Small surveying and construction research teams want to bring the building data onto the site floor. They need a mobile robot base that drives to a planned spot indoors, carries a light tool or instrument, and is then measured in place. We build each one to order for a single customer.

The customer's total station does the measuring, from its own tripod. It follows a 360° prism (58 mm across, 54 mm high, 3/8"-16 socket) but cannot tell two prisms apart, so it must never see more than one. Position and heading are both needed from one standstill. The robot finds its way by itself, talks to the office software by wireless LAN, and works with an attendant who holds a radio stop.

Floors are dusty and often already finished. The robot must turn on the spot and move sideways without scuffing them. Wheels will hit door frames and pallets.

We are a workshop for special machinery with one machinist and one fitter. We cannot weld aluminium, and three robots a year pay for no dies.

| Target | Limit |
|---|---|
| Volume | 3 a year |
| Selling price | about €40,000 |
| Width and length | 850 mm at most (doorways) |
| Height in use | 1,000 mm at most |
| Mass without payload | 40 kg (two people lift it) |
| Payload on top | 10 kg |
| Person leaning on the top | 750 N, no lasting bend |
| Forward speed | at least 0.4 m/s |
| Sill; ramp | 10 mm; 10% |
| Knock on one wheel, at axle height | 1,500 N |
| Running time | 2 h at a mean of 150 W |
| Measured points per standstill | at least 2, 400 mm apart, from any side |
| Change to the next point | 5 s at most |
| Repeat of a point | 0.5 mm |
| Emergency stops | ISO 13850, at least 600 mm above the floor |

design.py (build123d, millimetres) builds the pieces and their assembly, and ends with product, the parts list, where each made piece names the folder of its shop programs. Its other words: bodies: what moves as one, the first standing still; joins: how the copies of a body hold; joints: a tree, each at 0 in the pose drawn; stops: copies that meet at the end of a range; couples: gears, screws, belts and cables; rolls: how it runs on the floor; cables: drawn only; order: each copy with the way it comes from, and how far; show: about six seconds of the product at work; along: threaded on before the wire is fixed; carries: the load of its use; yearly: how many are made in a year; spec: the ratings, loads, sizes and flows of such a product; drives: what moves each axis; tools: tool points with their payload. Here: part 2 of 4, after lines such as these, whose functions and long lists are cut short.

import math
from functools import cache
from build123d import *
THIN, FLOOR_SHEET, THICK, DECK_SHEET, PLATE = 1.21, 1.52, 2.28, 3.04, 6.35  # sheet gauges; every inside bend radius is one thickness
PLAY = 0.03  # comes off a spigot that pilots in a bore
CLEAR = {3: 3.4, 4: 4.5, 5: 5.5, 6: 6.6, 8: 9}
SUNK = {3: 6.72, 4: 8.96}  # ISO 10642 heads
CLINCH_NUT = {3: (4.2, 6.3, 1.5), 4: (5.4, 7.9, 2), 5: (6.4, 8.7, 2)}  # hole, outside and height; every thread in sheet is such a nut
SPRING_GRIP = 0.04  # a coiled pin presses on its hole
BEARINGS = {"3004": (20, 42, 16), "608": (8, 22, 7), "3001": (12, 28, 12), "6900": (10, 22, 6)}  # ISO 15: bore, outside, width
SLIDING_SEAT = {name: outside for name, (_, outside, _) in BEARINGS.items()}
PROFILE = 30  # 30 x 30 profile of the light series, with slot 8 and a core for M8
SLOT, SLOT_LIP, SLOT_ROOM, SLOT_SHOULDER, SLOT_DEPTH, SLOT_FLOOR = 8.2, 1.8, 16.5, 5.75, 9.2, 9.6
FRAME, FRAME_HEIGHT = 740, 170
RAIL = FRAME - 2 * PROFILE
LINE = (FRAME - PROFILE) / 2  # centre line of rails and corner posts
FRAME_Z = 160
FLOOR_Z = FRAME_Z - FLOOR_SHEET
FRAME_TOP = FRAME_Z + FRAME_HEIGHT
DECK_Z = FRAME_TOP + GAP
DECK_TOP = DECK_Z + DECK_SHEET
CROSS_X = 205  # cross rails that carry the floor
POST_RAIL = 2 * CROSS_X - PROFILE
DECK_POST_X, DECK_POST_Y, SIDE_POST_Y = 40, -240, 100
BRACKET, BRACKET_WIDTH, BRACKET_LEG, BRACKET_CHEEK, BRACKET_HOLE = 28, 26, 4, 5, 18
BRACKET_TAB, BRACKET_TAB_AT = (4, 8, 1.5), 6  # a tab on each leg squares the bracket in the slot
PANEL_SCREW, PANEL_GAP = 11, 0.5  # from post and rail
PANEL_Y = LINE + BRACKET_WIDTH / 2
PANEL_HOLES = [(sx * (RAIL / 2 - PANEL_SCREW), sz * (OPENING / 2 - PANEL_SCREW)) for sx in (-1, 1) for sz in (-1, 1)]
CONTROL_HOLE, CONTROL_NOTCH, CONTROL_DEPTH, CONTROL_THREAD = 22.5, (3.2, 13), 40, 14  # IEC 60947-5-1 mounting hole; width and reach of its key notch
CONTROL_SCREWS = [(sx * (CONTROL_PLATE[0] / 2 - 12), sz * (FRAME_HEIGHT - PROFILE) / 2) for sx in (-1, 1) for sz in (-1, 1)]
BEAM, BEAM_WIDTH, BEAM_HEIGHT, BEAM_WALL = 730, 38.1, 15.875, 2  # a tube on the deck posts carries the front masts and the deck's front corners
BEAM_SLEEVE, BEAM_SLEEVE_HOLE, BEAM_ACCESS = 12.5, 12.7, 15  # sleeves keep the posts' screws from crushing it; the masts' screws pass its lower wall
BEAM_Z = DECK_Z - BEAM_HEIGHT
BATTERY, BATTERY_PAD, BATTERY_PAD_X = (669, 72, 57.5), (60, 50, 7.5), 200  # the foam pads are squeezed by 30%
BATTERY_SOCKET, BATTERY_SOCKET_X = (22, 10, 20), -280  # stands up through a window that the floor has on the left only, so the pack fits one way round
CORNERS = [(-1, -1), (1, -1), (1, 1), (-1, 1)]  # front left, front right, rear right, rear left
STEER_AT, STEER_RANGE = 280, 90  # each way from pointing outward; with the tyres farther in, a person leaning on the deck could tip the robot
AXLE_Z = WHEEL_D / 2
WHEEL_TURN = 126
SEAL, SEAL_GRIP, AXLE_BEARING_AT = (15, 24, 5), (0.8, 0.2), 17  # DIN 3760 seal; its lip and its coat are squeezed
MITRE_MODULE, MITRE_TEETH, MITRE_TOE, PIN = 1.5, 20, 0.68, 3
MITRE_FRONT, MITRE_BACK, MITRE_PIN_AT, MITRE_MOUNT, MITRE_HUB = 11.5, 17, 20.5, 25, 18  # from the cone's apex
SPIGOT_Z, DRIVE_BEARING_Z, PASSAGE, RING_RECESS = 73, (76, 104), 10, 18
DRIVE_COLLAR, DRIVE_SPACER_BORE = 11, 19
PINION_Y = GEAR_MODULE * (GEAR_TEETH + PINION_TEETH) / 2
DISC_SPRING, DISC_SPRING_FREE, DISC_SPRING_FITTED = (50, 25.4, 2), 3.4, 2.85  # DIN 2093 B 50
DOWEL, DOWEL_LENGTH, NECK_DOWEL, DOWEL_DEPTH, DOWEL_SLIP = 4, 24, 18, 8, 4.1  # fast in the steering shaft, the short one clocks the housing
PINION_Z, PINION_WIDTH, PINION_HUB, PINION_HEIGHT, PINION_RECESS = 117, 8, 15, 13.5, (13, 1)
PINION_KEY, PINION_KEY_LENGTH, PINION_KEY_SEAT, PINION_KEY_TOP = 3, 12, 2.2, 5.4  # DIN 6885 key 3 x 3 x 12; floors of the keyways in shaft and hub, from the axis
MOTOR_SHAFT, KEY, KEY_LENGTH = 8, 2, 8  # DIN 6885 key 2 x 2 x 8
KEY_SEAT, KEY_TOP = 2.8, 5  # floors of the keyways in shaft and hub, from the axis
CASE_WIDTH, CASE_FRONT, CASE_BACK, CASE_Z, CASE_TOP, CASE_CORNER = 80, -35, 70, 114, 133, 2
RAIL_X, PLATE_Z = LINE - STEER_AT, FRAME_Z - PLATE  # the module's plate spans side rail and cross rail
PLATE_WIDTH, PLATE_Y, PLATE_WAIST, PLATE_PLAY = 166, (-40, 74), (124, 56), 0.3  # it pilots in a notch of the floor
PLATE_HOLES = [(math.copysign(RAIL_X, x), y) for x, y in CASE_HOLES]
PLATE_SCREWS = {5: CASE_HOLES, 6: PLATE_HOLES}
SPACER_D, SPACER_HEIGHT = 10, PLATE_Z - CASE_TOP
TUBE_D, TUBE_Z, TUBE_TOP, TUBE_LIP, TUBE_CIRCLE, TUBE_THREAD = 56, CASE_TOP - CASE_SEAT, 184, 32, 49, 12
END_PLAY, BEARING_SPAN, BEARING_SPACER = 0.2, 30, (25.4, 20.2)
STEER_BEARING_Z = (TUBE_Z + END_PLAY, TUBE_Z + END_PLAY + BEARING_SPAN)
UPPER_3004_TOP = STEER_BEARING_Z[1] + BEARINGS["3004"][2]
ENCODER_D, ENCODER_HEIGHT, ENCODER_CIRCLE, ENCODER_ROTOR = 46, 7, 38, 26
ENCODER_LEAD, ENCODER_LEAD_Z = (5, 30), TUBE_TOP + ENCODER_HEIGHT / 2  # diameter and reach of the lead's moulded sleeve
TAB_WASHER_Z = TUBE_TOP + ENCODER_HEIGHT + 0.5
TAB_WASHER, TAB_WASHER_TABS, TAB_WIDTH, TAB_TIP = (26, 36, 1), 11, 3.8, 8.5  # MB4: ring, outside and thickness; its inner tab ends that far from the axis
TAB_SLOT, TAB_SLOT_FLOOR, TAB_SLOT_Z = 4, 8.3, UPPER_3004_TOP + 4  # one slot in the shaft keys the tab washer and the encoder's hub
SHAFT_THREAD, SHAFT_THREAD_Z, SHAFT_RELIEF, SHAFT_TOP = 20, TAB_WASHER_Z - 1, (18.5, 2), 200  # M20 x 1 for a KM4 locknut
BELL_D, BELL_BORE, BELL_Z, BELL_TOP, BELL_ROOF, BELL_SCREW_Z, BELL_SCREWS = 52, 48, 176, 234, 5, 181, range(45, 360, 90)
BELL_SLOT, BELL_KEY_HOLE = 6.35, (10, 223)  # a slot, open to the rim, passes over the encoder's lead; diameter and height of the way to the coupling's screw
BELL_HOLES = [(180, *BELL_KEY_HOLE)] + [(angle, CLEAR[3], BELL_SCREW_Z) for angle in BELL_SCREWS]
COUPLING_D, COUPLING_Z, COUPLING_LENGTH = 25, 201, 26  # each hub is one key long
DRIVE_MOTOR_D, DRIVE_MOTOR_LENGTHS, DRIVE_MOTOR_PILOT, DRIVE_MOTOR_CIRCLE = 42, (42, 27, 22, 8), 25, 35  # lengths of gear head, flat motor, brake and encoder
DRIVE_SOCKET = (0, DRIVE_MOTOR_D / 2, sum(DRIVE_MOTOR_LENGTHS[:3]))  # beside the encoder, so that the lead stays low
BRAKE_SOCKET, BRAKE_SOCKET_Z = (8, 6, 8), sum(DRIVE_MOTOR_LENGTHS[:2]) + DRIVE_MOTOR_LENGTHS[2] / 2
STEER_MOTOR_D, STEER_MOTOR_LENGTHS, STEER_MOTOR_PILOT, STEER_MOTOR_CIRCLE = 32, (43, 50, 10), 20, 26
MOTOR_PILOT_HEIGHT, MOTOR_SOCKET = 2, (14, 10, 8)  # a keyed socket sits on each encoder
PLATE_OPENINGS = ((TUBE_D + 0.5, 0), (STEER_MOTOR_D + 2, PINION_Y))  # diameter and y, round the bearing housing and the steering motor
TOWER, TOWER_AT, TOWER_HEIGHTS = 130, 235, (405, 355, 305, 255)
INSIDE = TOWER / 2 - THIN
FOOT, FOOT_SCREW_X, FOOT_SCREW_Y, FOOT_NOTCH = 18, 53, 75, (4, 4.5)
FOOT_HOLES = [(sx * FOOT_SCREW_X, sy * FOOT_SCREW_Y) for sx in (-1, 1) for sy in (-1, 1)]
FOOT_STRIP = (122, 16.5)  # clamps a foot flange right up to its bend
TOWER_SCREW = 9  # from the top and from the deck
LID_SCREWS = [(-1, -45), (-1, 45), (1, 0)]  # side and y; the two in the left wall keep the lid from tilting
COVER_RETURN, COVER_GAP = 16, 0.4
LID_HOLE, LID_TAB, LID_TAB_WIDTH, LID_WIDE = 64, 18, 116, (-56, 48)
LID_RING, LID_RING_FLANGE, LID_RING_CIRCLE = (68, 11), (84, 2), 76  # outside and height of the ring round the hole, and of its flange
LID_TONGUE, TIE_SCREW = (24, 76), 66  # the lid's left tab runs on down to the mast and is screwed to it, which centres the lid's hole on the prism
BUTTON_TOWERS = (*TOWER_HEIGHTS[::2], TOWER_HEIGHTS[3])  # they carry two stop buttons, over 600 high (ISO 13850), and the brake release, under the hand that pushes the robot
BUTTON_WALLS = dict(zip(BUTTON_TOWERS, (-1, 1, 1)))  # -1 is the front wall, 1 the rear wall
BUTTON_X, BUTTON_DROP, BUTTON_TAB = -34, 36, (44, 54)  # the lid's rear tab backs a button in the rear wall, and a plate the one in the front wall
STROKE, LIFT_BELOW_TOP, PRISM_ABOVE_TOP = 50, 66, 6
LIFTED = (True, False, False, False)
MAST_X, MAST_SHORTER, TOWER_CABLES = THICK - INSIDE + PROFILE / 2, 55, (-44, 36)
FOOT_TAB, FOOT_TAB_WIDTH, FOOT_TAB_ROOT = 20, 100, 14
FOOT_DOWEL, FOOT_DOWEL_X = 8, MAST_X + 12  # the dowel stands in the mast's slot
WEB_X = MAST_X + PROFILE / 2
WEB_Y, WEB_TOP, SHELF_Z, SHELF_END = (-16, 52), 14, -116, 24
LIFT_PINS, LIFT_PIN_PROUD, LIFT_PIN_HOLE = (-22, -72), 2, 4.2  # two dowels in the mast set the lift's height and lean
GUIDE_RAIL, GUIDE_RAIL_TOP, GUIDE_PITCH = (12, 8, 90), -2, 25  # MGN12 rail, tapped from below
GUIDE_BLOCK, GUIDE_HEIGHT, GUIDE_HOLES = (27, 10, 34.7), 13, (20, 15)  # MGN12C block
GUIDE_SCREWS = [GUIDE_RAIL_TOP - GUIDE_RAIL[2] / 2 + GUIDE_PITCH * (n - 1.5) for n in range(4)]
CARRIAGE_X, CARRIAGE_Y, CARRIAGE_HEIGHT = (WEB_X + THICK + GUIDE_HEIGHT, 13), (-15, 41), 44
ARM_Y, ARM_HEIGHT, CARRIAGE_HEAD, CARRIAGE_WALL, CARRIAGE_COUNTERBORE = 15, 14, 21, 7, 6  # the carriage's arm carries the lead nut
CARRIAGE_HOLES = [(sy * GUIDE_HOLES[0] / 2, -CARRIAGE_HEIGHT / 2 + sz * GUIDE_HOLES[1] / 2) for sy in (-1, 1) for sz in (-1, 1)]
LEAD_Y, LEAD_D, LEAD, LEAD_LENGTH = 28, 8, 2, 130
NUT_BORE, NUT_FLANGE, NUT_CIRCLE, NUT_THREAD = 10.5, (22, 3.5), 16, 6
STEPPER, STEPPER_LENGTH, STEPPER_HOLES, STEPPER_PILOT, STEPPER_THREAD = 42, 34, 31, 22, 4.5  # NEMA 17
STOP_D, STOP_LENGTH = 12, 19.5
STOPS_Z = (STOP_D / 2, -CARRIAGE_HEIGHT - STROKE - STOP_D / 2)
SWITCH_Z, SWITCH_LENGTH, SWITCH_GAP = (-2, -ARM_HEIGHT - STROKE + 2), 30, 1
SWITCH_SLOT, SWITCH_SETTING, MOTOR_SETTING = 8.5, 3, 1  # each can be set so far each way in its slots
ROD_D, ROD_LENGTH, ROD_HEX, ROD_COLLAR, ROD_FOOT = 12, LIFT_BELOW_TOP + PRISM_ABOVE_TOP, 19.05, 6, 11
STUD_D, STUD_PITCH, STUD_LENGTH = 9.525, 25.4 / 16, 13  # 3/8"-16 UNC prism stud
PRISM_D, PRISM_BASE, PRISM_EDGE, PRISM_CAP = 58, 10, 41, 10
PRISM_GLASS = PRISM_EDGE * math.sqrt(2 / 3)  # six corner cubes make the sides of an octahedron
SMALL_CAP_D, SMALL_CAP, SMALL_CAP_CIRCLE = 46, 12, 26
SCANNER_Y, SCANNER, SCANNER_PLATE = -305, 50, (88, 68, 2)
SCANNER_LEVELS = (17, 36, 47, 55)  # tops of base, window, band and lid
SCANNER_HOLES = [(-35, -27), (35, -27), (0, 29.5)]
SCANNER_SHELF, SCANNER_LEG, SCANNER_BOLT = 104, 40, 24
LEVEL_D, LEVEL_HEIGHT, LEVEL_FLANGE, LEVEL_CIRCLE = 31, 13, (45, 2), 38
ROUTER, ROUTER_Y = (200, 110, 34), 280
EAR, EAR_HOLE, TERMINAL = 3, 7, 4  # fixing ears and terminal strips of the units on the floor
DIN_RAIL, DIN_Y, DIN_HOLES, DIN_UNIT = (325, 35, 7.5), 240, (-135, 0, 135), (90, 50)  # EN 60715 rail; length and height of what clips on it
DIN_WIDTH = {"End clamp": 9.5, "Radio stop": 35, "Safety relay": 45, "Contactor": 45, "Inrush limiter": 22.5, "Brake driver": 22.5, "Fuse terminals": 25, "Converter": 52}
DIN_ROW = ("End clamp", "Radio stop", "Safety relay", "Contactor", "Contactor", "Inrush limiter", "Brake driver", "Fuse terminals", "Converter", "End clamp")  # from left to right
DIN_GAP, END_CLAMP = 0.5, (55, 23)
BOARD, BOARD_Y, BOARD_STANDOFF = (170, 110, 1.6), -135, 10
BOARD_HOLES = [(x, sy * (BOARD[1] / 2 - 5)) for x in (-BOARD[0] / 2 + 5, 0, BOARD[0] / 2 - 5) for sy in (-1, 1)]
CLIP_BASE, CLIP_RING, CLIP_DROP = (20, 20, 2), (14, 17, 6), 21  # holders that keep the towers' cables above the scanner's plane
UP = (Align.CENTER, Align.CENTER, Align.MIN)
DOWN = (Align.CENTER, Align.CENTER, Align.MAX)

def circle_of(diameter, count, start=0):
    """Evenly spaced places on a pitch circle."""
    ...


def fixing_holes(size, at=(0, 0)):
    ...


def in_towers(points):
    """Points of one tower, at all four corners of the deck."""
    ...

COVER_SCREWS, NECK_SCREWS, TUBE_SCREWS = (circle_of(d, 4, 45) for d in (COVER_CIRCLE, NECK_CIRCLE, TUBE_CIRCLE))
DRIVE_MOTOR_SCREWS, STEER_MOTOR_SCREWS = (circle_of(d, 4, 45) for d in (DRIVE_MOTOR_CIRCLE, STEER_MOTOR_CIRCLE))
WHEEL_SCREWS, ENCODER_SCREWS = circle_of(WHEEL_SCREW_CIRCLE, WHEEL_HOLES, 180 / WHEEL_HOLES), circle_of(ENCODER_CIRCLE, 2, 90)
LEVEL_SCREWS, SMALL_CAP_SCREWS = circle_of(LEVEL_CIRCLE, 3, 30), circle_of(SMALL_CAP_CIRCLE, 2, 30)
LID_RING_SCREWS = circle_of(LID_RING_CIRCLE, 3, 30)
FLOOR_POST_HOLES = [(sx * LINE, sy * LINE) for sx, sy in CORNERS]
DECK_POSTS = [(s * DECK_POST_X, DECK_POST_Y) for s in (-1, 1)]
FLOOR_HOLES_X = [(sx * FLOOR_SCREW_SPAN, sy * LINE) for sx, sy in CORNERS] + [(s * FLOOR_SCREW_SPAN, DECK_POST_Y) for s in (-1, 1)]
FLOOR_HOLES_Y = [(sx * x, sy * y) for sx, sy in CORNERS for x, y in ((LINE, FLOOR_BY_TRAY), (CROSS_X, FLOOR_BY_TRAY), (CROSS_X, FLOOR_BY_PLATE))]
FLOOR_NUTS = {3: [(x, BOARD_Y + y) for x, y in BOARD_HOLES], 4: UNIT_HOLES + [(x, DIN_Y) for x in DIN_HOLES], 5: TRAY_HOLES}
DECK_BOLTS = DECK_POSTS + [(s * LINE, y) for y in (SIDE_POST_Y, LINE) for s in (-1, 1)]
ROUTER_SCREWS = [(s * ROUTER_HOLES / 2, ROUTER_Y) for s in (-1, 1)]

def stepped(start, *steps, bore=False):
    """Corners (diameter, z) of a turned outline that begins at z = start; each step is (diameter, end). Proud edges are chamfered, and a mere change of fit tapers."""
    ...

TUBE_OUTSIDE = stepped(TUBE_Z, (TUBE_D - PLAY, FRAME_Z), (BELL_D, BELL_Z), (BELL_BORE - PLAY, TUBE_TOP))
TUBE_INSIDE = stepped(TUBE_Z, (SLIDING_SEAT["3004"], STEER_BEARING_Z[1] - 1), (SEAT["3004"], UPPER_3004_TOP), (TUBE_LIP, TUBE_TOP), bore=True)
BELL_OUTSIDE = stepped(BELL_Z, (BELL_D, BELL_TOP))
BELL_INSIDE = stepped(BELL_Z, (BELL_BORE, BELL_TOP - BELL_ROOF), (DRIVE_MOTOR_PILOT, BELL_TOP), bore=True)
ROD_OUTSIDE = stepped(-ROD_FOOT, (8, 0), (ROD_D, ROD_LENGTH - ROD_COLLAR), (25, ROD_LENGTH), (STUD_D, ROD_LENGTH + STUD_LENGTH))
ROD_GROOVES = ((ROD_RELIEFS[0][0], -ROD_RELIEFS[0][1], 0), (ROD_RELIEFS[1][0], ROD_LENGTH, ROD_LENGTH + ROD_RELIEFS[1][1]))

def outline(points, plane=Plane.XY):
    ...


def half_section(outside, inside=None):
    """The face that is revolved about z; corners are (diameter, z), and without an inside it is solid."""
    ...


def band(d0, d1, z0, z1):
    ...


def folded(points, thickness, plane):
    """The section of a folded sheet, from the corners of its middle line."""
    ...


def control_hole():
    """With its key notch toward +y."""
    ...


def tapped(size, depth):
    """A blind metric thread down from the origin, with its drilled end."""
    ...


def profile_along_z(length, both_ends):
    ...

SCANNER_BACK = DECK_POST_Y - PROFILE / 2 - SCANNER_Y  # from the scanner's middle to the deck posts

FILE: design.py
def plate_blank():
    with BuildSketch() as blank:
        with Locations((0, sum(PLATE_Y) / 2)):
            RectangleRounded(PLATE_WIDTH, PLATE_Y[1] - PLATE_Y[0], 5)
            with GridLocations(PLATE_WAIST[0] + RAIL_X, 0, 2, 1):
                RectangleRounded(RAIL_X, PLATE_WAIST[1], 8, mode=Mode.SUBTRACT)
        for d, y in PLATE_OPENINGS:
            with Locations((0, y)):
                Circle(d / 2, mode=Mode.SUBTRACT)
    return blank.sketch


def make_module_plate():
    """Origin on the steering axis. A knock of 1500 N at the axle stresses it to 180 MPa at most."""
    with BuildPart() as plate:
        extrude(plate_blank(), PLATE)
        for size, places in PLATE_SCREWS.items():
            with Locations(places):
                Hole(CLEAR[size] / 2)
    return plate.part


def radial(angle, d, z):
    """A place on a round wall, with z pointing outward."""
    return Rot(0, 0, angle) * Pos(d / 2, 0, z) * Rot(0, 90, 0)


def make_bearing_housing():
    with BuildPart() as tube:
        revolve(half_section(TUBE_OUTSIDE, TUBE_INSIDE), Axis.Z)
        with Locations([Pos(x, y, TUBE_Z) * Rot(180, 0, 0) for x, y in TUBE_SCREWS]):
            add(tapped(4, TUBE_THREAD), mode=Mode.SUBTRACT)
        with Locations([(x, y, TUBE_TOP) for x, y in ENCODER_SCREWS]):
            Hole(3 / 2, TUBE_TOP - UPPER_3004_TOP + 1)
        with Locations([radial(a, BELL_BORE, BELL_SCREW_Z) for a in BELL_SCREWS]):
            Hole(3 / 2, (BELL_BORE - TUBE_LIP) / 2 + 1)
    return tube.part


def make_motor_bell():
    with BuildPart() as bell:
        revolve(half_section(BELL_OUTSIDE, BELL_INSIDE), Axis.Z)
        with Locations([(x, y, BELL_TOP) for x, y in DRIVE_MOTOR_SCREWS]):
            Hole(CLEAR[4] / 2, BELL_ROOF)
        for angle, d, z in BELL_HOLES:
            with Locations(radial(angle, BELL_D, z)):
                Hole(d / 2, BELL_D - BELL_BORE)
        with BuildSketch(Plane.YZ):
            with Locations((0, BELL_Z)):
                SlotCenterToCenter(2 * (ENCODER_LEAD_Z - BELL_Z), BELL_SLOT, rotation=90)
        extrude(amount=BELL_D, mode=Mode.SUBTRACT)
    return bell.part


SLEEVES = {  # outside, bore, length
    "bearing_spacer": (*BEARING_SPACER, BEARING_SPAN - BEARINGS["3004"][2]),
    "drive_spacer": (SLIDING_SEAT["608"] - 0.1, DRIVE_SPACER_BORE, DRIVE_BEARING_Z[1] - DRIVE_BEARING_Z[0] - BEARINGS["608"][2] - END_PLAY),
    "module_spacer": (SPACER_D, CLEAR[5], SPACER_HEIGHT),
    "stop_post": (STOP_D, CLEAR[6], STOP_LENGTH),
    "beam_sleeve": (BEAM_SLEEVE, CLEAR[8], BEAM_HEIGHT - BEAM_WALL),
}


def sleeve(outside, bore, length):
    with BuildPart() as part:
        revolve(half_section(stepped(0, (outside, length)), [(bore, 0), (bore, length)]), Axis.Z)
    return part.part


def make_bearing_spacer():
    return sleeve(*SLEEVES["bearing_spacer"])


def make_drive_spacer():
    """Between the 608s' outer rings, and a little shorter than the collar between their inner ones."""
    return sleeve(*SLEEVES["drive_spacer"])


def make_module_spacer():
    return sleeve(*SLEEVES["module_spacer"])


def make_beam_sleeve():
    return sleeve(*SLEEVES["beam_sleeve"])


# ================================================================ towers and lifts
FOOT_FROM = -TOWER / 2 + FOOT_NOTCH[0]


def make_tower_shell(height):
    """Front, left and rear wall in one sheet, with a foot flange at front and rear."""
    mid, half = (TOWER - THIN) / 2, TOWER / 2
    with BuildPart() as shell:
        extrude(folded([(half, -mid), (-mid, -mid), (-mid, mid), (half, mid)], THIN, Plane.XY), height, dir=(0, 0, 1))
        with Locations([(0, s * half, 0) for s in (-1, 1)]):
            Box(TOWER, 2 * FOOT_NOTCH[0], FOOT_NOTCH[1], align=UP, mode=Mode.SUBTRACT)
        for s in (-1, 1):
            extrude(folded([(s * mid, FOOT_NOTCH[1]), (s * mid, THIN / 2), (s * (half + FOOT), THIN / 2)], THIN, Plane.YZ.offset(FOOT_FROM)), half - FOOT_FROM, dir=(1, 0, 0))
        with Locations(FOOT_HOLES):
            Hole(CLEAR[5] / 2, THIN)
        with Locations([Pos(-mid, y, height - TOWER_SCREW) * Rot(0, 90, 0) for _, y in LID_SCREWS[:2]]):
            Hole(CLEAR[5] / 2, THIN)
        with Locations(Pos(-mid, 0, height - TIE_SCREW) * Rot(0, 90, 0)):
            Hole(CLEAR[6] / 2, THIN)
        if height in BUTTON_TOWERS:
            with BuildSketch(Plane.XZ.offset(-mid * BUTTON_WALLS[height])):
                with Locations((BUTTON_X, height - BUTTON_DROP)):
                    add(control_hole())
            extrude(amount=THIN, both=True, mode=Mode.SUBTRACT)
    return shell.part


def make_foot_strip():
    """Origin between its screws; +y points away from the wall."""
    with BuildPart() as strip:
        with BuildSketch():
            with Locations((0, TOWER / 2 + FOOT - FOOT_SCREW_Y)):
                RectangleRounded(*FOOT_STRIP, 1, align=(Align.CENTER, Align.MAX))
            with GridLocations(2 * FOOT_SCREW_X, 0, 2, 1):
                Circle(CLEAR[4] / 2, mode=Mode.SUBTRACT)
        extrude(amount=THICK)
    return strip.part


COVER_HALF = INSIDE - COVER_GAP


def make_tower_cover(height):
    x, y = (TOWER - THIN) / 2, COVER_HALF - THIN / 2
    with BuildPart() as cover:
        extrude(folded([(TOWER / 2 - COVER_RETURN, -y), (x, -y), (x, y), (TOWER / 2 - COVER_RETURN, y)], THIN, Plane.XY), height, dir=(0, 0, 1))
        with Locations([Pos(x, 0, z) * Rot(0, 90, 0) for z in (TOWER_SCREW, height - TOWER_SCREW)]):
            Hole(CLEAR[5] / 2, THIN)
    return cover.part


def make_tower_lid():
    """Origin in the middle of its top."""
    mid, root, wide = INSIDE - THICK / 2, LID_TAB_WIDTH / 2, LID_WIDE[1] - LID_WIDE[0]
    with BuildPart() as lid:
        extrude(folded([(-mid, -LID_TAB), (-mid, -THICK / 2), (mid, -THICK / 2), (mid, -LID_TAB)], THICK, Plane.XZ), root, both=True)
        with Locations((sum(LID_WIDE) / 2, 0, 0)):
            Box(wide, COVER_HALF, THICK, align=(Align.CENTER, Align.MAX, Align.MAX))
        extrude(folded([(root, -THICK / 2), (mid, -THICK / 2), (mid, -LID_TAB)], THICK, Plane.YZ.offset(LID_WIDE[0])), wide, dir=(1, 0, 0))
        with Locations((-mid, 0, -LID_TAB)):
            Box(THICK, LID_TONGUE[0], LID_TONGUE[1] - LID_TAB, align=DOWN)
        with Locations((BUTTON_X, mid, -LID_TAB)):
            Box(BUTTON_TAB[0], THICK, BUTTON_TAB[1] - LID_TAB, align=DOWN)
        Hole(LID_HOLE / 2)
        with Locations(LID_RING_SCREWS):
            Hole(CLINCH_NUT[3][0] / 2)
        with Locations([Pos(side * mid, y, -TOWER_SCREW) * Rot(0, 90, 0) for side, y in LID_SCREWS]):
            Hole(CLINCH_NUT[4][0] / 2, THICK)
        with Locations(Pos(-mid, 0, -TIE_SCREW) * Rot(0, 90, 0)):
            Hole(CLEAR[6] / 2, THICK)
        with BuildSketch(Plane.XZ.offset(-mid)):
            with Locations((BUTTON_X, -BUTTON_DROP)):
                add(control_hole())
        extrude(amount=THICK, both=True, mode=Mode.SUBTRACT)
    return lid.part


def make_lid_ring():
    """Hides the lowered prism's glass from a high tripod; it comes off over the prism, so that a spanner reaches the rod."""
    with BuildPart() as guard:
        revolve(half_section(stepped(0, LID_RING_FLANGE, LID_RING), [(LID_HOLE, 0), (LID_HOLE, LID_RING[1])]), Axis.Z)
        with Locations(LID_RING_SCREWS):
            Hole(CLEAR[3] / 2)
    return guard.part


def make_button_plate():
    """Backs the stop button in the front wall, where the lid has no tab."""
    with BuildPart() as plate:
        with BuildSketch():
            RectangleRounded(BUTTON_TAB[0], BUTTON_TAB[0], 3)
            add(control_hole(), mode=Mode.SUBTRACT)
        extrude(amount=THICK)
    return plate.part


def make_lift_foot():
    """Lies under the mast, and its tab backs the cover and takes its lower screw."""
    x, root = INSIDE - THICK / 2, INSIDE - FOOT_TAB_ROOT
    with BuildPart() as foot:
        extrude(folded([(root, THICK / 2), (x, THICK / 2), (x, FOOT_TAB)], THICK, Plane.XZ), FOOT_TAB_WIDTH / 2, both=True)
        with Locations((root, 0, 0)):
            Box(root - MAST_X + PROFILE / 2, PROFILE, THICK, align=(Align.MAX, Align.CENTER, Align.MIN))
        for at, d in ((MAST_X, CLEAR[8]), (FOOT_DOWEL_X, FOOT_DOWEL)):
            with Locations((at, 0, 0)):
                Hole(d / 2)
        with Locations(Pos(x, 0, TOWER_SCREW) * Rot(0, 90, 0)):
            Hole(CLINCH_NUT[4][0] / 2, THICK)
    return foot.part


def mast_pins(height):
    return [height - LIFT_BELOW_TOP - THICK + z for z in LIFT_PINS]


def make_mast(height):
    with BuildPart() as mast:
        add(profile_along_z(height - MAST_SHORTER, False))
        with Locations([Pos(0, 0, z) * Rot(0, 90, 0) for z in mast_pins(height)]):
            Hole(DOWEL / 2)
    return mast.part


STEPPER_SCREWS = [(sx * STEPPER_HOLES / 2, LEAD_Y + sy * STEPPER_HOLES / 2) for sx, sy in CORNERS]
WEB_HOLES = [(CLEAR[6], 0, z) for z in STOPS_Z] + [(CLEAR[4], 0, z) for z in GUIDE_SCREWS] + [(LIFT_PIN_HOLE, 0, LIFT_PINS[0])]
WEB_SLOTS = [(SWITCH_SLOT, LEAD_Y, z, SWITCH_SETTING) for z in SWITCH_Z] + [(LIFT_PIN_HOLE, 0, LIFT_PINS[1], 0.5)]
SHELF_SLOTS = [(STEPPER_PILOT + 0.5, 0, LEAD_Y)] + [(CLEAR[3], x, y) for x, y in STEPPER_SCREWS]


def make_lift_bracket():
    x, z = WEB_X + THICK / 2, SHELF_Z - THICK / 2
    with BuildPart() as bracket:
        extrude(folded([(x, WEB_TOP), (x, z), (SHELF_END, z)], THICK, Plane.XZ.offset(-WEB_Y[0])), WEB_Y[1] - WEB_Y[0], dir=(0, 1, 0))
        with BuildSketch(Plane.YZ.offset(x)):
            for d, y, height in WEB_HOLES:
                with Locations((y, height)):
                    Circle(d / 2)
            for d, y, height, setting in WEB_SLOTS:
                with Locations((y, height)):
                    SlotCenterToCenter(2 * setting, d, rotation=90)
        with BuildSketch(Plane.XY.offset(z)):
            for d, u, v in SHELF_SLOTS:
                with Locations((u, v)):
                    SlotCenterToCenter(2 * MOTOR_SETTING, d)
        extrude(amount=THICK, both=True, mode=Mode.SUBTRACT)
    return bracket.part


NUT_SCREWS = [(x, LEAD_Y + y) for x, y in circle_of(NUT_CIRCLE, 2, 90)]


def make_lift_carriage():
    """Origin where the prism rod stands on it."""
    (x0, x1), (y0, y1) = CARRIAGE_X, CARRIAGE_Y
    with BuildPart() as carriage:
        with Locations(((x0 + x1) / 2, (y0 + y1) / 2, 0)):
            Box(x1 - x0, y1 - y0, CARRIAGE_HEIGHT, align=DOWN)
        fillet(carriage.edges().filter_by(Axis.Z), 1)
        with Locations((0, ARM_Y, -ARM_HEIGHT)):
            Box(2 * (x1 - x0), y1, CARRIAGE_HEIGHT, align=(Align.CENTER, Align.MIN, Align.MAX), mode=Mode.SUBTRACT)
        with Locations((x0 + CARRIAGE_WALL, 0, -CARRIAGE_HEAD)):
            Box(x1 - x0, 2 * y1, CARRIAGE_HEIGHT, align=(Align.MIN, Align.CENTER, Align.MAX), mode=Mode.SUBTRACT)
        add(tapped(8, ROD_FOOT + 2), mode=Mode.SUBTRACT)
        with Locations((0, LEAD_Y, 0)):
            Hole(NUT_BORE / 2)
        with Locations(NUT_SCREWS):
            add(tapped(3, NUT_THREAD), mode=Mode.SUBTRACT)
        with Locations([Pos(x1, y, z) * Rot(0, 90, 0) for y, z in CARRIAGE_HOLES]):
            CounterBoreHole(CLEAR[3] / 2, CARRIAGE_COUNTERBORE / 2, x1 - x0 - CARRIAGE_WALL)
    return carriage.part


def make_stop_post():
    return sleeve(*SLEEVES["stop_post"])


def make_prism_rod():
    """Turned from hexagon bar, of which a collar stays for the spanner."""
    with BuildPart() as rod:
        revolve(half_section(ROD_OUTSIDE), Axis.Z)
        with BuildSketch():
            RegularPolygon(ROD_HEX / 2, 6, major_radius=False)
        extrude(amount=2 * ROD_LENGTH, both=True, mode=Mode.INTERSECT)
        for d, z0, z1 in ROD_GROOVES:
            revolve(band(d, ROD_D, z0, z1), Axis.Z, mode=Mode.SUBTRACT)
    return rod.part


def make_lift_board():
    with BuildPart() as board:
        with BuildSketch():
            RectangleRounded(*BOARD[:2], 3)
            with Locations(BOARD_HOLES):
                Circle(3.2 / 2, mode=Mode.SUBTRACT)
        extrude(amount=BOARD[2])
    return board.part


# ================================================================ standard parts
@cache
def screw(standard, d, length):
    """ISO 4762 cap, ISO 7380 button or ISO 10642 countersunk socket screw."""
    tip = [(0.8 * d, -length), (d, -length + 0.1 * d)]
    if standard == "ISO4762":
        head, key = {3: (5.5, 2.5), 4: (7, 3), 5: (8.5, 4), 6: (10, 5), 8: (13, 6)}[d]
        top, side = d, [(d, 0), (head, 0), (head, 0.9 * d), (head - 0.2 * d, d)]
    elif standard == "ISO7380":
        head, key = {3: (5.7, 2), 4: (7.6, 2.5), 5: (9.5, 3), 6: (10.5, 4), 8: (14, 5)}[d]
        top = 0.55 * d
        side = [(d, 0), (head, 0), (head, 0.15 * top), (0.88 * head, 0.45 * top), (0.68 * head, 0.8 * top), (0.46 * head, top)]
    else:
        head, key = SUNK[d], {3: 2, 4: 2.5}[d]
        top, side = 0, [(d, (d - head) / 2), (head, 0)]
    with BuildPart() as part:
        revolve(half_section(tip + side), Axis.Z)
        with BuildSketch(Plane.XY.offset(top)):
            RegularPolygon(key / 2, 6, major_radius=False)
        extrude(amount=-0.45 * d, mode=Mode.SUBTRACT)
    return part.part


@cache
def ring(bore, outside, height, edge=0.0):
    with BuildPart() as part:
        revolve(band(bore, outside, 0, height), Axis.Z)
        if edge:
            chamfer(part.edges().filter_by(GeomType.CIRCLE), edge)
    return part.part


@cache
def spring_pin(d, length):
    with BuildPart() as part:
        revolve(band(0.6 * d, d + SPRING_GRIP, 0, length), Axis.Z)
        chamfer(part.edges().filter_by(GeomType.CIRCLE).group_by(SortBy.RADIUS)[-1], d / 10)
    return part.part


def make_drive_key():
    """Origin on the shaft's axis, level with the key's lower end."""
    with BuildPart() as key:
        with BuildSketch(Plane.YZ.offset(KEY_SEAT)):
            with Locations((0, KEY_LENGTH / 2)):
                SlotOverall(KEY_LENGTH, KEY, rotation=90)
        extrude(amount=KEY)
    return key.part


def make_axle_seal():
    (shaft, seat, width), (lip, coat) = SEAL, SEAL_GRIP
    outside = [(seat + coat, 0), (seat + coat, width - 0.5), (seat - 1, width)]
    with BuildPart() as seal:
        revolve(half_section(outside, [(shaft + 1, 0), (shaft - lip, 1), (shaft + 1, 3), (shaft + 1, width)]), Axis.Z)
    return seal.part


def bearing_ring(name, outer):
    bore, outside, width = BEARINGS[name]
    split = round(bore + 0.32 * (outside - bore), 1)
    return ring(split + 0.5, outside, width, 0.3) if outer else ring(bore, split, width, 0.3)


def circlip(bore, outside, thickness=1):
    with BuildPart() as clip:
        add(ring(bore, outside, thickness))
        Box(outside, bore / 5, thickness, align=(Align.MIN, Align.CENTER, Align.MIN), mode=Mode.SUBTRACT)
    return clip.part


def make_disc_spring():
    """At its fitted height, with the land on which each edge bears."""
    (outside, bore, t), top = DISC_SPRING, DISC_SPRING_FITTED
    with BuildPart() as spring:
        revolve(half_section([(outside - 2, 0), (outside, 0), (outside, t), (bore + 2, top)], [(bore, top - t), (bore, top)]), Axis.Z)
    return spring.part


def clinch_nut(size):
    hole, outside, height = CLINCH_NUT[size]
    with BuildPart() as nut:
        revolve(half_section([(hole, -0.9), (hole, 0), (outside, 0), (outside, height)], [(size, -0.9), (size, height)]), Axis.Z)
    return nut.part


def thin_nut(size, flats, height):
    with BuildPart() as nut:
        with BuildSketch():
            RegularPolygon(flats / 2, 6, major_radius=False)
            Circle(size / 2, mode=Mode.SUBTRACT)
        extrude(amount=height)
    return nut.part


def make_slot_nut():
    """Origin on the profile's face, over the middle of the slot, which runs along x. Its sprung ball presses on the slot's floor, so it stays where it is put."""
    flank = [(3.9, -0.4), (3.9, -SLOT_LIP), (7.6, -SLOT_LIP), (7.6, -4.5), (5.4, -6.5)]
    with BuildPart() as nut:
        extrude(outline(flank + [(-y, z) for y, z in flank[::-1]], Plane.YZ), 7.5, both=True)
        Hole(6 / 2)
        with Locations((5.4, 0, -SLOT_DEPTH)):
            Cone(0.6, 1.8, SLOT_DEPTH + flank[-1][1], align=UP)
    return nut.part


def make_corner_bracket():
    """Die-cast gusset with its legs on z = 0 and x = 0; each cheek is tapped for a panel screw."""
    leg = BRACKET_LEG
    with BuildPart() as bracket:
        extrude(outline([(0, 0), (BRACKET, 0), (BRACKET, leg), (leg, BRACKET), (0, BRACKET)], Plane.XZ), BRACKET_WIDTH / 2, both=True)
        with Locations((leg, 0, leg)):
            Box(BRACKET, BRACKET_WIDTH - 2 * BRACKET_CHEEK, BRACKET, align=(Align.MIN, Align.CENTER, Align.MIN), mode=Mode.SUBTRACT)
        with Locations((BRACKET_TAB_AT, 0, 0), Pos(0, 0, BRACKET_TAB_AT) * Rot(0, 90, 0)):
            Box(*BRACKET_TAB, align=DOWN)
        with Locations((BRACKET_HOLE, 0, 0), Pos(0, 0, BRACKET_HOLE) * Rot(0, 90, 0)):
            Hole(CLEAR[6] / 2, leg)
        with Locations(Pos(PANEL_SCREW, 0, PANEL_SCREW) * Rot(90, 0, 0)):
            Hole(5 / 2)
    return bracket.part

def grommet(hole, bore, wall, high):
    """Its barb lies under z = 0 and its lip on top of the wall; each is that high."""
    lip, barb = hole + 3 * high, hole + 1.2 * high
    with BuildPart() as part:
        revolve(half_section([(hole - 1, -high), (barb, 0), (hole, 0), (hole, wall), (lip, wall), (lip - high, wall + high)], [(bore, -high), (bore, wall + high)]), Axis.Z)
    return part.part


def make_standoff():
    with BuildPart() as standoff:
        with BuildSketch():
            RegularPolygon(5.5 / 2, 6, major_radius=False)
        extrude(amount=BOARD_STANDOFF)
        Cylinder(3 / 2, 5, align=DOWN)
        with Locations((0, 0, BOARD_STANDOFF)):
            Hole(3 / 2, 6)
    return standoff.part


def make_locknut():
    """KM4, M20 x 1."""
    with BuildPart() as nut:
        revolve(half_section([(26, 0), (32, 1.7), (32, 6)], [(20, 0), (20, 6)]), Axis.Z)
        with PolarLocations(16, 4):
            Box(4, 4, 6, align=UP, mode=Mode.SUBTRACT)
    return nut.part


def make_tab_washer():
    """MB4. Its inner tab lies at +x, in the shaft's slot; the tab opposite is folded up into a slot of the nut once that is tight."""
    (inner, outside, t), rise = TAB_WASHER, (TAB_WASHER[1] - TAB_WASHER[0]) / 2 * math.tan(math.radians(25))
    leaning = outline([(inner / 2 - t, 0), (inner / 2, 0), (outside / 2, rise), (outside / 2, rise + t), (inner / 2, t), (inner / 2 - t, t)], Plane.XZ)
    upright = outline([(inner / 2 - t, 0), (inner / 2 + 2.2 * t, 0), (inner / 2 + 2.2 * t, 5 * t), (inner / 2 + 1.2 * t, 5 * t), (inner / 2 + 1.2 * t, t), (inner / 2 - t, t)], Plane.XZ)
    with BuildPart() as washer:
        add(ring(SHAFT_THREAD + 0.1, inner, t))
        with Locations((TAB_TIP, 0, 0)):
            Box(SHAFT_THREAD / 2 + t - TAB_TIP, TAB_WIDTH, t, align=(Align.MIN, Align.CENTER, Align.MIN))
        for n in range(TAB_WASHER_TABS):
            extrude((leaning if n else upright).rotate(Axis.Z, 180 + 360 * n / TAB_WASHER_TABS), TAB_WIDTH / 2, both=True)
    return washer.part


# ================================================================ bought drive parts
def mitre_gear(bore, turn):
    """Straight mitre gear with its apex at the origin and its hub toward +z; the pin lies along y."""
    m, pitch, lean = MITRE_MODULE, MITRE_MODULE * MITRE_TEETH / 2, math.sqrt(0.5)
    heel = lambda h, across=0.0: Vector(pitch + h * lean, across, pitch - h * lean)  # h: height over the pitch cone
    tip, foot, toe = heel(m), heel((pitch - MITRE_BACK) / lean), MITRE_TOE
    flank = [(-1.25 * m, 0.36 * m), (-0.6 * m, 0.64 * m), (0, 0.84 * m), (0.6 * m, 1.11 * m), (1.2 * m, 1.46 * m)]  # half the gap at each height
    gap = [heel(h, w) for h, w in flank] + [heel(h, -w) for h, w in flank[::-1]]
    front = 2 * pitch * toe - MITRE_FRONT
    with BuildPart() as cutter:
        loft([Face(Wire.make_polygon([p * f for p in gap])) for f in (toe - 0.08, 1.08)], ruled=True)
    with BuildPart() as gear:
        corners = [(bore / 2, MITRE_FRONT), (front, MITRE_FRONT), (tip.X * toe, tip.Z * toe), (tip.X, tip.Z), (foot.X, MITRE_BACK), (MITRE_HUB / 2, MITRE_BACK)]
        revolve(outline(corners + [(MITRE_HUB / 2, MITRE_MOUNT - 1), (6.2, MITRE_MOUNT - 1), (6.2, MITRE_MOUNT), (bore / 2, MITRE_MOUNT)], Plane.XZ), Axis.Z)
        with Locations([Rot(0, 0, turn + 360 * n / MITRE_TEETH) for n in range(MITRE_TEETH)]):
            add(cutter.part, mode=Mode.SUBTRACT)
        with Locations(Pos(0, 0, MITRE_PIN_AT) * Rot(90, 0, 0)):
            Hole(PIN / 2, MITRE_HUB)
    return gear.part


def gearmotor(d, lengths, pilot, screws, size, socket):
    """Planetary head, brushless motor, any brake, and encoder, standing on z = 0 with the shaft pointing down; the encoder's socket stands at `socket`."""
    top, seams = sum(lengths), [sum(lengths[:n]) for n in range(1, len(lengths))]
    side = [(pilot - PLAY, -MOTOR_PILOT_HEIGHT), (pilot - PLAY, 0), (d, 0), *[p for z in seams[:-1] for p in ((d, z - 1), (d - 2, z - 1), (d - 2, z), (d, z))], (d, seams[-1]), (d - 4, seams[-1]), (d - 4, top)]
    with BuildPart() as case:
        revolve(half_section(side), Axis.Z)
        Hole(10.1 / 2, 12)
        with Locations(screws):
            Hole(size / 2, 2 * size)
        with Locations(socket):
            Box(*MOTOR_SOCKET, align=UP)
    return case.part


def make_steering_motor():
    return gearmotor(STEER_MOTOR_D, STEER_MOTOR_LENGTHS, STEER_MOTOR_PILOT, STEER_MOTOR_SCREWS, 3, (0, 0, sum(STEER_MOTOR_LENGTHS)))


def make_drive_motor():
    """The brake's coil has a socket of its own."""
    with BuildPart() as motor:
        add(gearmotor(DRIVE_MOTOR_D, DRIVE_MOTOR_LENGTHS, DRIVE_MOTOR_PILOT, DRIVE_MOTOR_SCREWS, 4, DRIVE_SOCKET))
        with Locations((0, DRIVE_MOTOR_D / 2, BRAKE_SOCKET_Z)):
            Box(*BRAKE_SOCKET)
    return motor.part


def make_drive_motor_shaft():
    """With its key."""
    end = COUPLING_Z + COUPLING_LENGTH - KEY_LENGTH - BELL_TOP
    with BuildPart() as shaft:
        revolve(half_section([(MOTOR_SHAFT - 1, end), (MOTOR_SHAFT, end + 0.5), (MOTOR_SHAFT, -3), (10, -3), (10, 11.9)]), Axis.Z)
        with Locations((0, 0, end + 0.5)):
            Box(KEY_SEAT + KEY, KEY - 0.02, KEY_LENGTH, align=(Align.MIN, Align.CENTER, Align.MIN))
    return shaft.part


STEER_SHOULDER = PINION_Z + PINION_HEIGHT - CASE_TOP
STEER_SHAFT_END = PINION_Z + PINION_RECESS[1] + 0.3 - CASE_TOP


def make_steering_motor_shaft():
    """With its key, and a thread in its end."""
    with BuildPart() as shaft:
        revolve(half_section([(MOTOR_SHAFT - 0.02, STEER_SHAFT_END), (MOTOR_SHAFT - 0.02, STEER_SHOULDER), (10, STEER_SHOULDER), (10, 11.9)]), Axis.Z)
        with Locations((0, 0, STEER_SHAFT_END + 0.1)):
            Box(PINION_KEY_SEAT + PINION_KEY, PINION_KEY - 0.02, PINION_KEY_LENGTH, align=(Align.MIN, Align.CENTER, Align.MIN))
        with Locations((0, 0, STEER_SHAFT_END)):
            Hole(3 / 2, 9)
    return shaft.part


def make_coupling():
    """Jaw coupling with a slit, keyed clamp hub at each end; the hubs' screws are left out."""
    d, length, hub = COUPLING_D, COUPLING_LENGTH, KEY_LENGTH
    with BuildPart() as coupling:
        revolve(half_section([(d, 0), (d, hub + 1), (d - 3, hub + 1), (d - 3, length - hub - 1), (d, length - hub - 1), (d, length)], [(MOTOR_SHAFT, 0), (MOTOR_SHAFT, length)]), Axis.Z)
        with Locations((0, 0, 0), (0, 0, length - hub)):
            Box(d, 1, hub, align=(Align.MAX, Align.CENTER, Align.MIN), mode=Mode.SUBTRACT)
            Box(KEY_TOP, KEY, hub, align=(Align.MIN, Align.CENTER, Align.MIN), mode=Mode.SUBTRACT)
    return coupling.part


def make_steering_encoder():
    with BuildPart() as case:
        add(ring(ENCODER_ROTOR + 0.4, ENCODER_D, ENCODER_HEIGHT))
        with Locations([(x, y, ENCODER_HEIGHT) for x, y in ENCODER_SCREWS]):
            CounterSinkHole(CLEAR[3] / 2, SUNK[3] / 2, counter_sink_angle=90)
        with Locations(radial(0, 2 * ENCODER_LEAD[1], ENCODER_HEIGHT / 2)):
            Cylinder(ENCODER_LEAD[0] / 2, ENCODER_LEAD[1] - ENCODER_CIRCLE / 2, align=DOWN)
    return case.part


def make_encoder_hub():
    """Its lug lies in the shaft's slot."""
    height = TAB_WASHER_Z - UPPER_3004_TOP
    with BuildPart() as hub:
        add(ring(SHAFT_THREAD + PLAY, ENCODER_ROTOR, height, 0.3))
        with Locations((TAB_TIP, 0, TAB_SLOT_Z - UPPER_3004_TOP)):
            Box(SHAFT_THREAD / 2 + 1 - TAB_TIP, TAB_SLOT - 0.1, SHAFT_THREAD_Z - TAB_SLOT_Z, align=(Align.MIN, Align.CENTER, Align.MIN))
    return hub.part


def make_lift_motor():
    with BuildPart() as case:
        Box(STEPPER, STEPPER, STEPPER_LENGTH, align=DOWN)
        chamfer(case.edges().filter_by(Axis.Z), 4)
        Cylinder(STEPPER_PILOT / 2, MOTOR_PILOT_HEIGHT, align=UP)
        Hole((LEAD_D + 0.1) / 2, 20.1)
        with GridLocations(STEPPER_HOLES, STEPPER_HOLES, 2, 2):
            Hole(3 / 2, STEPPER_THREAD)
        with Locations((-STEPPER / 2, 0, 8 - STEPPER_LENGTH)):
            Box(8, 16, 8)
    return case.part


def make_lead_screw():
    with BuildPart() as lead:
        revolve(half_section([(LEAD_D, -20), (LEAD_D, LEAD_LENGTH - 1), (LEAD_D - 2, LEAD_LENGTH)]), Axis.Z)
    return lead.part


def make_lead_nut():
    d, height = NUT_FLANGE
    with BuildPart() as nut:
        revolve(half_section([(10.2, -10), (10.2, 0), (d, 0), (d, height)], [(LEAD_D + 0.06, -10), (LEAD_D + 0.06, height)]), Axis.Z)
        with PolarLocations(NUT_CIRCLE / 2, 4):
            Hole(3.5 / 2)
    return nut.part


def guide_section(play):
    """Across the miniature rail, whose foot lies on x = 0."""
    half, high = GUIDE_RAIL[0] / 2 + play, GUIDE_RAIL[1] + play
    flank = [(0, half), (5, half), (5.8, half - 0.8), (6.6, half), (high, half)]
    return outline(flank + [(x, -y) for x, y in flank[::-1]])


def make_guide_rail():
    with BuildPart() as rail:
        extrude(guide_section(0), GUIDE_RAIL[2], dir=(0, 0, -1))
        with Locations([Pos(0, 0, z - GUIDE_RAIL_TOP) * Rot(0, 90, 0) for z in GUIDE_SCREWS]):
            Hole(4 / 2)
    return rail.part


def make_guide_block():
    width, thick, length = GUIDE_BLOCK
    with BuildPart() as block:
        with Locations((GUIDE_HEIGHT - thick / 2, 0, 0)):
            Box(thick, width, length)
        extrude(guide_section(0.03), length, both=True, mode=Mode.SUBTRACT)
        with Locations([Pos(GUIDE_HEIGHT, y, z + CARRIAGE_HEIGHT / 2) * Rot(0, 90, 0) for y, z in CARRIAGE_HOLES]):
            Hole(3 / 2, 3.5)
    return block.part


SWITCH_NOSE = GUIDE_HEIGHT + THICK - SWITCH_GAP  # from the back of the lift bracket


def make_limit_switch():
    """M8 x 1 barrel with its rear nut on z = 0, sensing toward -z."""
    with BuildPart() as switch:
        with Locations((0, 0, -SWITCH_NOSE)):
            Cylinder(8 / 2, SWITCH_LENGTH, align=UP)
        with BuildSketch():
            RegularPolygon(13 / 2, 6, major_radius=False)
        extrude(amount=4)
    return switch.part


# ================================================================ bought optics and electrics
PRISM_MIDDLE = PRISM_BASE + PRISM_GLASS / 2


def prism_corner(n):
    """The octahedron's corners: even ones below, odd ones above."""
    x, y = circle_of(2 * PRISM_EDGE / math.sqrt(3), 6)[n % 6]
    return Vector(x, y, PRISM_MIDDLE + (PRISM_GLASS / 2 if n % 2 else -PRISM_GLASS / 2))


def corner_cube(*corners):
    """The pyramid between a face of the octahedron and its middle, with the tip ground off."""
    face, middle = [prism_corner(n) for n in corners], Vector(0, 0, PRISM_MIDDLE)
    with BuildPart() as cube:
        loft([Face(Wire.make_polygon([middle + (p - middle) * f for p in face])) for f in (1, 0.05)], ruled=True)
    return cube.part


def make_prism_glass():
    """Six corner cubes, cemented side by side."""
    with BuildPart() as glass:
        for n in range(6):
            add(corner_cube(n - 1, n, n + 1))
    return glass.part


def make_prism_base():
    with BuildPart() as base:
        revolve(half_section([(PRISM_D - 10, 0), (PRISM_D, 4), (PRISM_D, 6), (PRISM_D - 10, PRISM_BASE)]), Axis.Z)
        add(corner_cube(0, 2, 4))
        Hole(STUD_D / 2, STUD_LENGTH + 2)
    return base.part


def make_prism_cap():
    z = PRISM_BASE + PRISM_GLASS
    with BuildPart() as cap:
        revolve(half_section([(PRISM_D - 10, z), (PRISM_D, z + 5), (PRISM_D, z + 8), (PRISM_D - 8, z + PRISM_CAP)]), Axis.Z)
        add(corner_cube(1, 3, 5))
    return cap.part


def make_small_prism_cap():
    z = PRISM_BASE + PRISM_GLASS
    with BuildPart() as cap:
        revolve(half_section([(SMALL_CAP_D, z), (SMALL_CAP_D, z + SMALL_CAP - 4), (SMALL_CAP_D - 6, z + SMALL_CAP)]), Axis.Z)
        add(corner_cube(1, 3, 5))
        with Locations([(x, y, z + SMALL_CAP) for x, y in SMALL_CAP_SCREWS]):
            Hole(3 / 2, 7)
    return cap.part


def make_scanner_base():
    with BuildPart() as base:
        Box(*SCANNER_PLATE, align=UP)
        with BuildSketch():
            RectangleRounded(SCANNER, SCANNER, 4)
        extrude(amount=SCANNER_LEVELS[0])
        with Locations(SCANNER_HOLES):
            Hole(CLEAR[4] / 2)
    return base.part


def make_scanner_window():
    with BuildPart() as window:
        revolve(half_section([(SCANNER - 8, SCANNER_LEVELS[0]), (SCANNER - 3, SCANNER_LEVELS[1])]), Axis.Z)
    return window.part


def scanner_slab(low, high, size):
    with BuildPart() as slab:
        with BuildSketch(Plane.XY.offset(low)):
            RectangleRounded(size, size, 8)
        extrude(amount=high - low)
        fillet(slab.edges().filter_by(Plane.XY), 1.5)
    return slab.part


def make_level_flange():
    with BuildPart() as flange:
        Cylinder(LEVEL_FLANGE[0] / 2, LEVEL_FLANGE[1], align=UP)
        with Locations(LEVEL_SCREWS):
            Hole(CLEAR[3] / 2)
    return flange.part


def make_level_vial():
    with BuildPart() as vial:
        with Locations((0, 0, LEVEL_FLANGE[1])):
            Cylinder(LEVEL_D / 2, LEVEL_HEIGHT - LEVEL_FLANGE[1], align=UP)
        fillet(vial.edges().sort_by(Axis.Z)[-1], 4)
    return vial.part


def make_router():
    with BuildPart() as router:
        Box(*ROUTER, align=UP)
        fillet(router.edges().filter_by(Axis.Y).group_by(Axis.Z)[0], 22)
        fillet(router.edges().group_by(Axis.Z)[-1], 2)
        with Locations([(x, 0, 0) for x, _ in ROUTER_SCREWS]):
            Hole(4 / 2, 7)
    return router.part


def floor_unit(size, fins=0):
    """A case with a fixing ear at each end and a terminal strip along each end of its top."""
    x, y, z = size
    with BuildPart() as unit:
        Box(x, y, z, align=UP)
        fillet(unit.edges().filter_by(Axis.Z), 3)
        Box(min(x, 30), y + 4 * EAR_HOLE, EAR, align=UP)
        with Locations(fixing_holes(size)):
            Hole(CLEAR[4] / 2)
        with Locations((0, 0, z)):
            with GridLocations(0, y - 16, 1, 2):
                Box(x - 8, 10, TERMINAL, align=UP)
            if fins:
                with GridLocations((x - 12) / (fins - 1), 0, fins, 1):
                    Box(2, y - 36, TERMINAL, align=UP)
    return unit.part


def din_section(wall=1):
    _, width, height = DIN_RAIL
    flank = [(13.5, 0), (13.5, height - wall), (width / 2, height - wall), (width / 2, height), (13.5 - wall, height), (13.5 - wall, wall)]
    return outline(flank + [(-y, z) for y, z in flank[::-1]], Plane.YZ)


def make_din_rail():
    with BuildPart() as rail:
        extrude(din_section(), DIN_RAIL[0] / 2, both=True)
        with Locations([(x, 0, 0) for x in DIN_HOLES]):
            Hole(CLEAR[4] / 2)
    return rail.part


def din_unit(name):
    """A modular case whose two latches snap round the rail's flanges; all but the end clamps have a terminal strip on each shoulder."""
    wired = name != "End clamp"
    width, (length, height), half, top = DIN_WIDTH[name], DIN_UNIT if wired else END_CLAMP, DIN_RAIL[1] / 2, DIN_RAIL[2]
    latch = [(half - 1, top), (half - 1, top + 12), (half, top + 12), (half, top - 1), (half - 0.6, top - 1), (half + 0.3, top - 3), (half + 1.2, top - 3), (half + 1.2, top + 12), (half + 2.5, top + 12)]
    flank = latch + [(half + 2.5, top), (length / 2, top), (length / 2, height), (22, height), (22, height + 12)]
    with BuildPart() as unit:
        extrude(outline(flank + [(-y, z) for y, z in flank[::-1]], Plane.YZ), width / 2, both=True)
        if wired:
            with Locations((0, 0, height)), GridLocations(0, length - 16, 1, 2):
                Box(width - 4, 10, TERMINAL, align=UP)
    return unit.part


def panel_control(*head):
    """A 22 mm panel device: its head stands on z = 0, its threaded barrel and its contacts lie behind the sheet, and a lug keys it in the hole's notch."""
    with BuildPart() as device:
        revolve(half_section([(20, -CONTROL_DEPTH), (20, -CONTROL_THREAD), (22, -CONTROL_THREAD), (22, 0), (29, 0), (29, 3), *head]), Axis.Z)
        Box(CONTROL_NOTCH[0] - 0.4, CONTROL_NOTCH[1] - 0.4, THICK - 0.3, align=(Align.CENTER, Align.MIN, Align.MAX))
    return device.part


def button_cap(*side):
    with BuildPart() as cap:
        revolve(half_section(side), Axis.Z)
    return cap.part


def make_battery():
    with BuildPart() as battery:
        add(block(*BATTERY, 3))
        with Locations((BATTERY_SOCKET_X, 0, BATTERY[2])):
            Box(*BATTERY_SOCKET, align=UP)
    return battery.part


def make_cable_holder():
    """Sticks under z = 0; the cables run along x through its tie."""
    bore, outside, width = CLIP_RING
    with BuildPart() as holder:
        Box(*CLIP_BASE, align=DOWN)
        Box(width, width, CLIP_DROP, align=DOWN)
        with Locations(Pos(0, 0, -CLIP_DROP) * Rot(0, 90, 0)):
            Cylinder(outside / 2, width)
            Hole(bore / 2)
    return holder.part


def block(x, y, z, radius=1):
    with BuildPart() as part:
        Box(x, y, z, align=UP)
        fillet(part.edges().filter_by(Axis.X), radius)
    return part.part


# ================================================================ where each copy sits
FLIP, TO_X, TO_Y = Rot(180, 0, 0), Rot(0, 90, 0), Rot(-90, 0, 0)  # turn z down, to +x, to +y
SIDES = [Rot(0, 0, a) for a in (0, 90, 180, 270)]  # front, right, rear, left
LOW, HIGH, MIDDLE = FRAME_Z + PROFILE / 2, FRAME_TOP - PROFILE / 2, FRAME_Z + FRAME_HEIGHT / 2
MODULES = [Pos(sx * STEER_AT, sy * STEER_AT) * Rot(0, 0, 90 + 90 * sy) for sx, sy in CORNERS]
SWIVELS = [Pos(sx * STEER_AT, sy * STEER_AT) * Rot(0, 0, math.degrees(math.atan2(sy, sx))) for sx, sy in CORNERS]
COVERS = [s * Pos(0, 0, AXLE_Z) * TO_X for s in SWIVELS]
AXLES = [c * Rot(0, 0, WHEEL_TURN) for c in COVERS]
PINIONS = [m * Pos(0, PINION_Y) * Rot(0, 0, -90) for m in MODULES]
TOWERS = [Pos(sx * TOWER_AT, sy * TOWER_AT, DECK_TOP) for sx, sy in CORNERS]
TOPS = [t * Pos(0, 0, h) for t, h in zip(TOWERS, TOWER_HEIGHTS)]
LIFTS = [t * Pos(0, 0, -LIFT_BELOW_TOP) for t in TOPS]
CARRIAGES = [lift * Pos(0, 0, 0 if up else -STROKE) for lift, up in zip(LIFTS, LIFTED)]
PRISMS = [c * Pos(0, 0, ROD_LENGTH) for c in CARRIAGES]
PANELS = [side * Pos(0, -PANEL_Y, MIDDLE) * Rot(90, 0, 0) for side in SIDES]
SCANNER_AT = Pos(0, SCANNER_Y, FRAME_TOP)
CONTROLS_AT = SIDES[2] * Pos(0, THICK - RAIL / 2, MIDDLE) * Rot(90, 0, 0)
BUTTONS = [TOPS[TOWER_HEIGHTS.index(h)] * Pos(BUTTON_X, s * TOWER / 2, -BUTTON_DROP) * SIDES[1 + s] * Rot(90, 0, 0) for h, s in BUTTON_WALLS.items()]
SHELF_UNDER, WEB_FACE = SHELF_Z - THICK, WEB_X + THICK


def each(frames, *places):
    return [frame * place for frame in frames for place in places]


def at_height(points, z, turn=Location()):
    return [Pos(x, y, z) * turn for x, y in points]


def z_at(*heights):
    return [Pos(0, 0, z) for z in heights]


LOWER_BRACKETS = each(SIDES, *[Pos(s * RAIL / 2, -LINE, LOW + PROFILE / 2) * Rot(0, 0, 90 + 90 * s) for s in (-1, 1)])
UPPER_BRACKETS = each(SIDES, *[Pos(s * RAIL / 2, -LINE, HIGH - PROFILE / 2) * Rot(0, 0, 90 + 90 * s) * FLIP for s in (-1, 1)])
CROSS_BRACKETS = [Pos(sx * POST_RAIL / 2, y, LOW) * Rot(0, 0, 90 + 90 * sx) * Rot(-90 * sx * way, 0, 0).inverse() for sx in (-1, 1) for y, way in ((-RAIL / 2, 1), (RAIL / 2, -1), (DECK_POST_Y + PROFILE / 2, 1))]
BRACKETS = LOWER_BRACKETS + UPPER_BRACKETS + CROSS_BRACKETS
BRACKET_SEATS = each(BRACKETS, Pos(BRACKET_HOLE, 0, 0), Pos(0, 0, BRACKET_HOLE) * TO_X)
FLOOR_SEATS = at_height(FLOOR_HOLES_X, FRAME_Z, FLIP) + at_height(FLOOR_HOLES_Y, FRAME_Z, Rot(0, 0, 90) * FLIP)
SCANNER_SEATS = [SCANNER_AT * Pos(x, SCANNER_BACK, -SCANNER_BOLT) * Rot(90, 0, 0) * Rot(0, 0, 90) for x, _ in DECK_POSTS]
STOP_SEATS = each(LIFTS, *[Pos(WEB_X, 0, z) * TO_X for z in STOPS_Z])
PLATE_SEATS = each(MODULES, *at_height(PLATE_HOLES, FRAME_Z, Rot(0, 0, 90) * FLIP))
CONTROL_SEATS = each([CONTROLS_AT], *at_height(CONTROL_SCREWS, THICK, FLIP))
TIE_SEATS = each(TOPS, Pos(MAST_X - PROFILE / 2, 0, -TIE_SCREW) * TO_X.inverse())
DECK_SEATS = at_height(DECK_BOLTS, DECK_TOP)
BOARD_SEATS = at_height(FLOOR_NUTS[3], FRAME_Z)
STEERING_BEARINGS = each(SWIVELS, *z_at(*STEER_BEARING_Z))
DRIVE_BEARINGS = each(SWIVELS, *z_at(*DRIVE_BEARING_Z))
SWITCH_SEATS = each(LIFTS, *[Pos(WEB_X, LEAD_Y, z) for z in SWITCH_Z])
DIN_PITCHES = [DIN_WIDTH[name] + DIN_GAP for name in DIN_ROW]
DIN_X = [sum(DIN_PITCHES[:n]) + (pitch - sum(DIN_PITCHES)) / 2 for n, pitch in enumerate(DIN_PITCHES)]
RUN_START = Vector(0, BOARD_Y, DECK_Z - CLIP_DROP)
RUNS = [Vector(x, y, RUN_START.Z) - RUN_START for x, y in in_towers([TOWER_CABLES])]

AT = {
    "Rail": each(SIDES, Pos(0, -LINE, LOW)) + each(SIDES[::2], Pos(0, -LINE, HIGH)) + [Pos(s * CROSS_X, 0, LOW) * SIDES[1] for s in (-1, 1)],
    "Side top rail": [Pos(s * LINE, 0, HIGH) * SIDES[1] for s in (1, -1)],
    "Post rail": [Pos(0, DECK_POST_Y, LOW)],
    "Front post": at_height(FLOOR_POST_HOLES[:2], FRAME_Z),
    "Rear post": at_height(FLOOR_POST_HOLES[2:], FRAME_Z),
    "Deck post": at_height(DECK_POSTS, FRAME_Z + PROFILE),
    "Side post": [Pos(s * LINE, SIDE_POST_Y, FRAME_TOP) for s in (1, -1)],
    "Corner bracket": BRACKETS,
    "Bracket screw, thread lock": each(BRACKET_SEATS, *z_at(BRACKET_LEG)),
    "Slot nut": BRACKET_SEATS + FLOOR_SEATS + SCANNER_SEATS + STOP_SEATS + PLATE_SEATS + CONTROL_SEATS + TIE_SEATS,
    "Floor": z_at(FLOOR_Z),
    "Floor cap screw, thread lock": each(FLOOR_SEATS[: len(FLOOR_HOLES_X)], *z_at(FLOOR_SHEET)),
    "Floor screw, thread lock": each(FLOOR_SEATS[len(FLOOR_HOLES_X) :], *z_at(FLOOR_SHEET)),
    "Post screw, thread lock": at_height(FLOOR_POST_HOLES, FLOOR_Z, FLIP),
    "Deck post screw, thread lock": at_height(DECK_POSTS, FRAME_Z + PROFILE - SLOT_LIP, FLIP),
    "Side post screw, thread lock": [Pos(s * LINE, SIDE_POST_Y, FRAME_TOP - SLOT_LIP) * FLIP for s in (1, -1)],
    "Side panel": [PANELS[n] for n in (0, 1, 3)],
    "Rear panel": [PANELS[2]],
    "Panel screw, thread lock": each(PANELS, *at_height(PANEL_HOLES, THIN)),
    "Deck": z_at(DECK_Z),
    "Deck washer": DECK_SEATS,
    "Deck screw, thread lock": each(DECK_SEATS[2:], *z_at(1.6)),
    "Beam screw, thread lock": each(DECK_SEATS[:2], *z_at(1.6)),
    "Deck beam": [Pos(0, DECK_POST_Y, BEAM_Z)],
    "Beam sleeve": at_height(DECK_POSTS, BEAM_Z + BEAM_WALL),
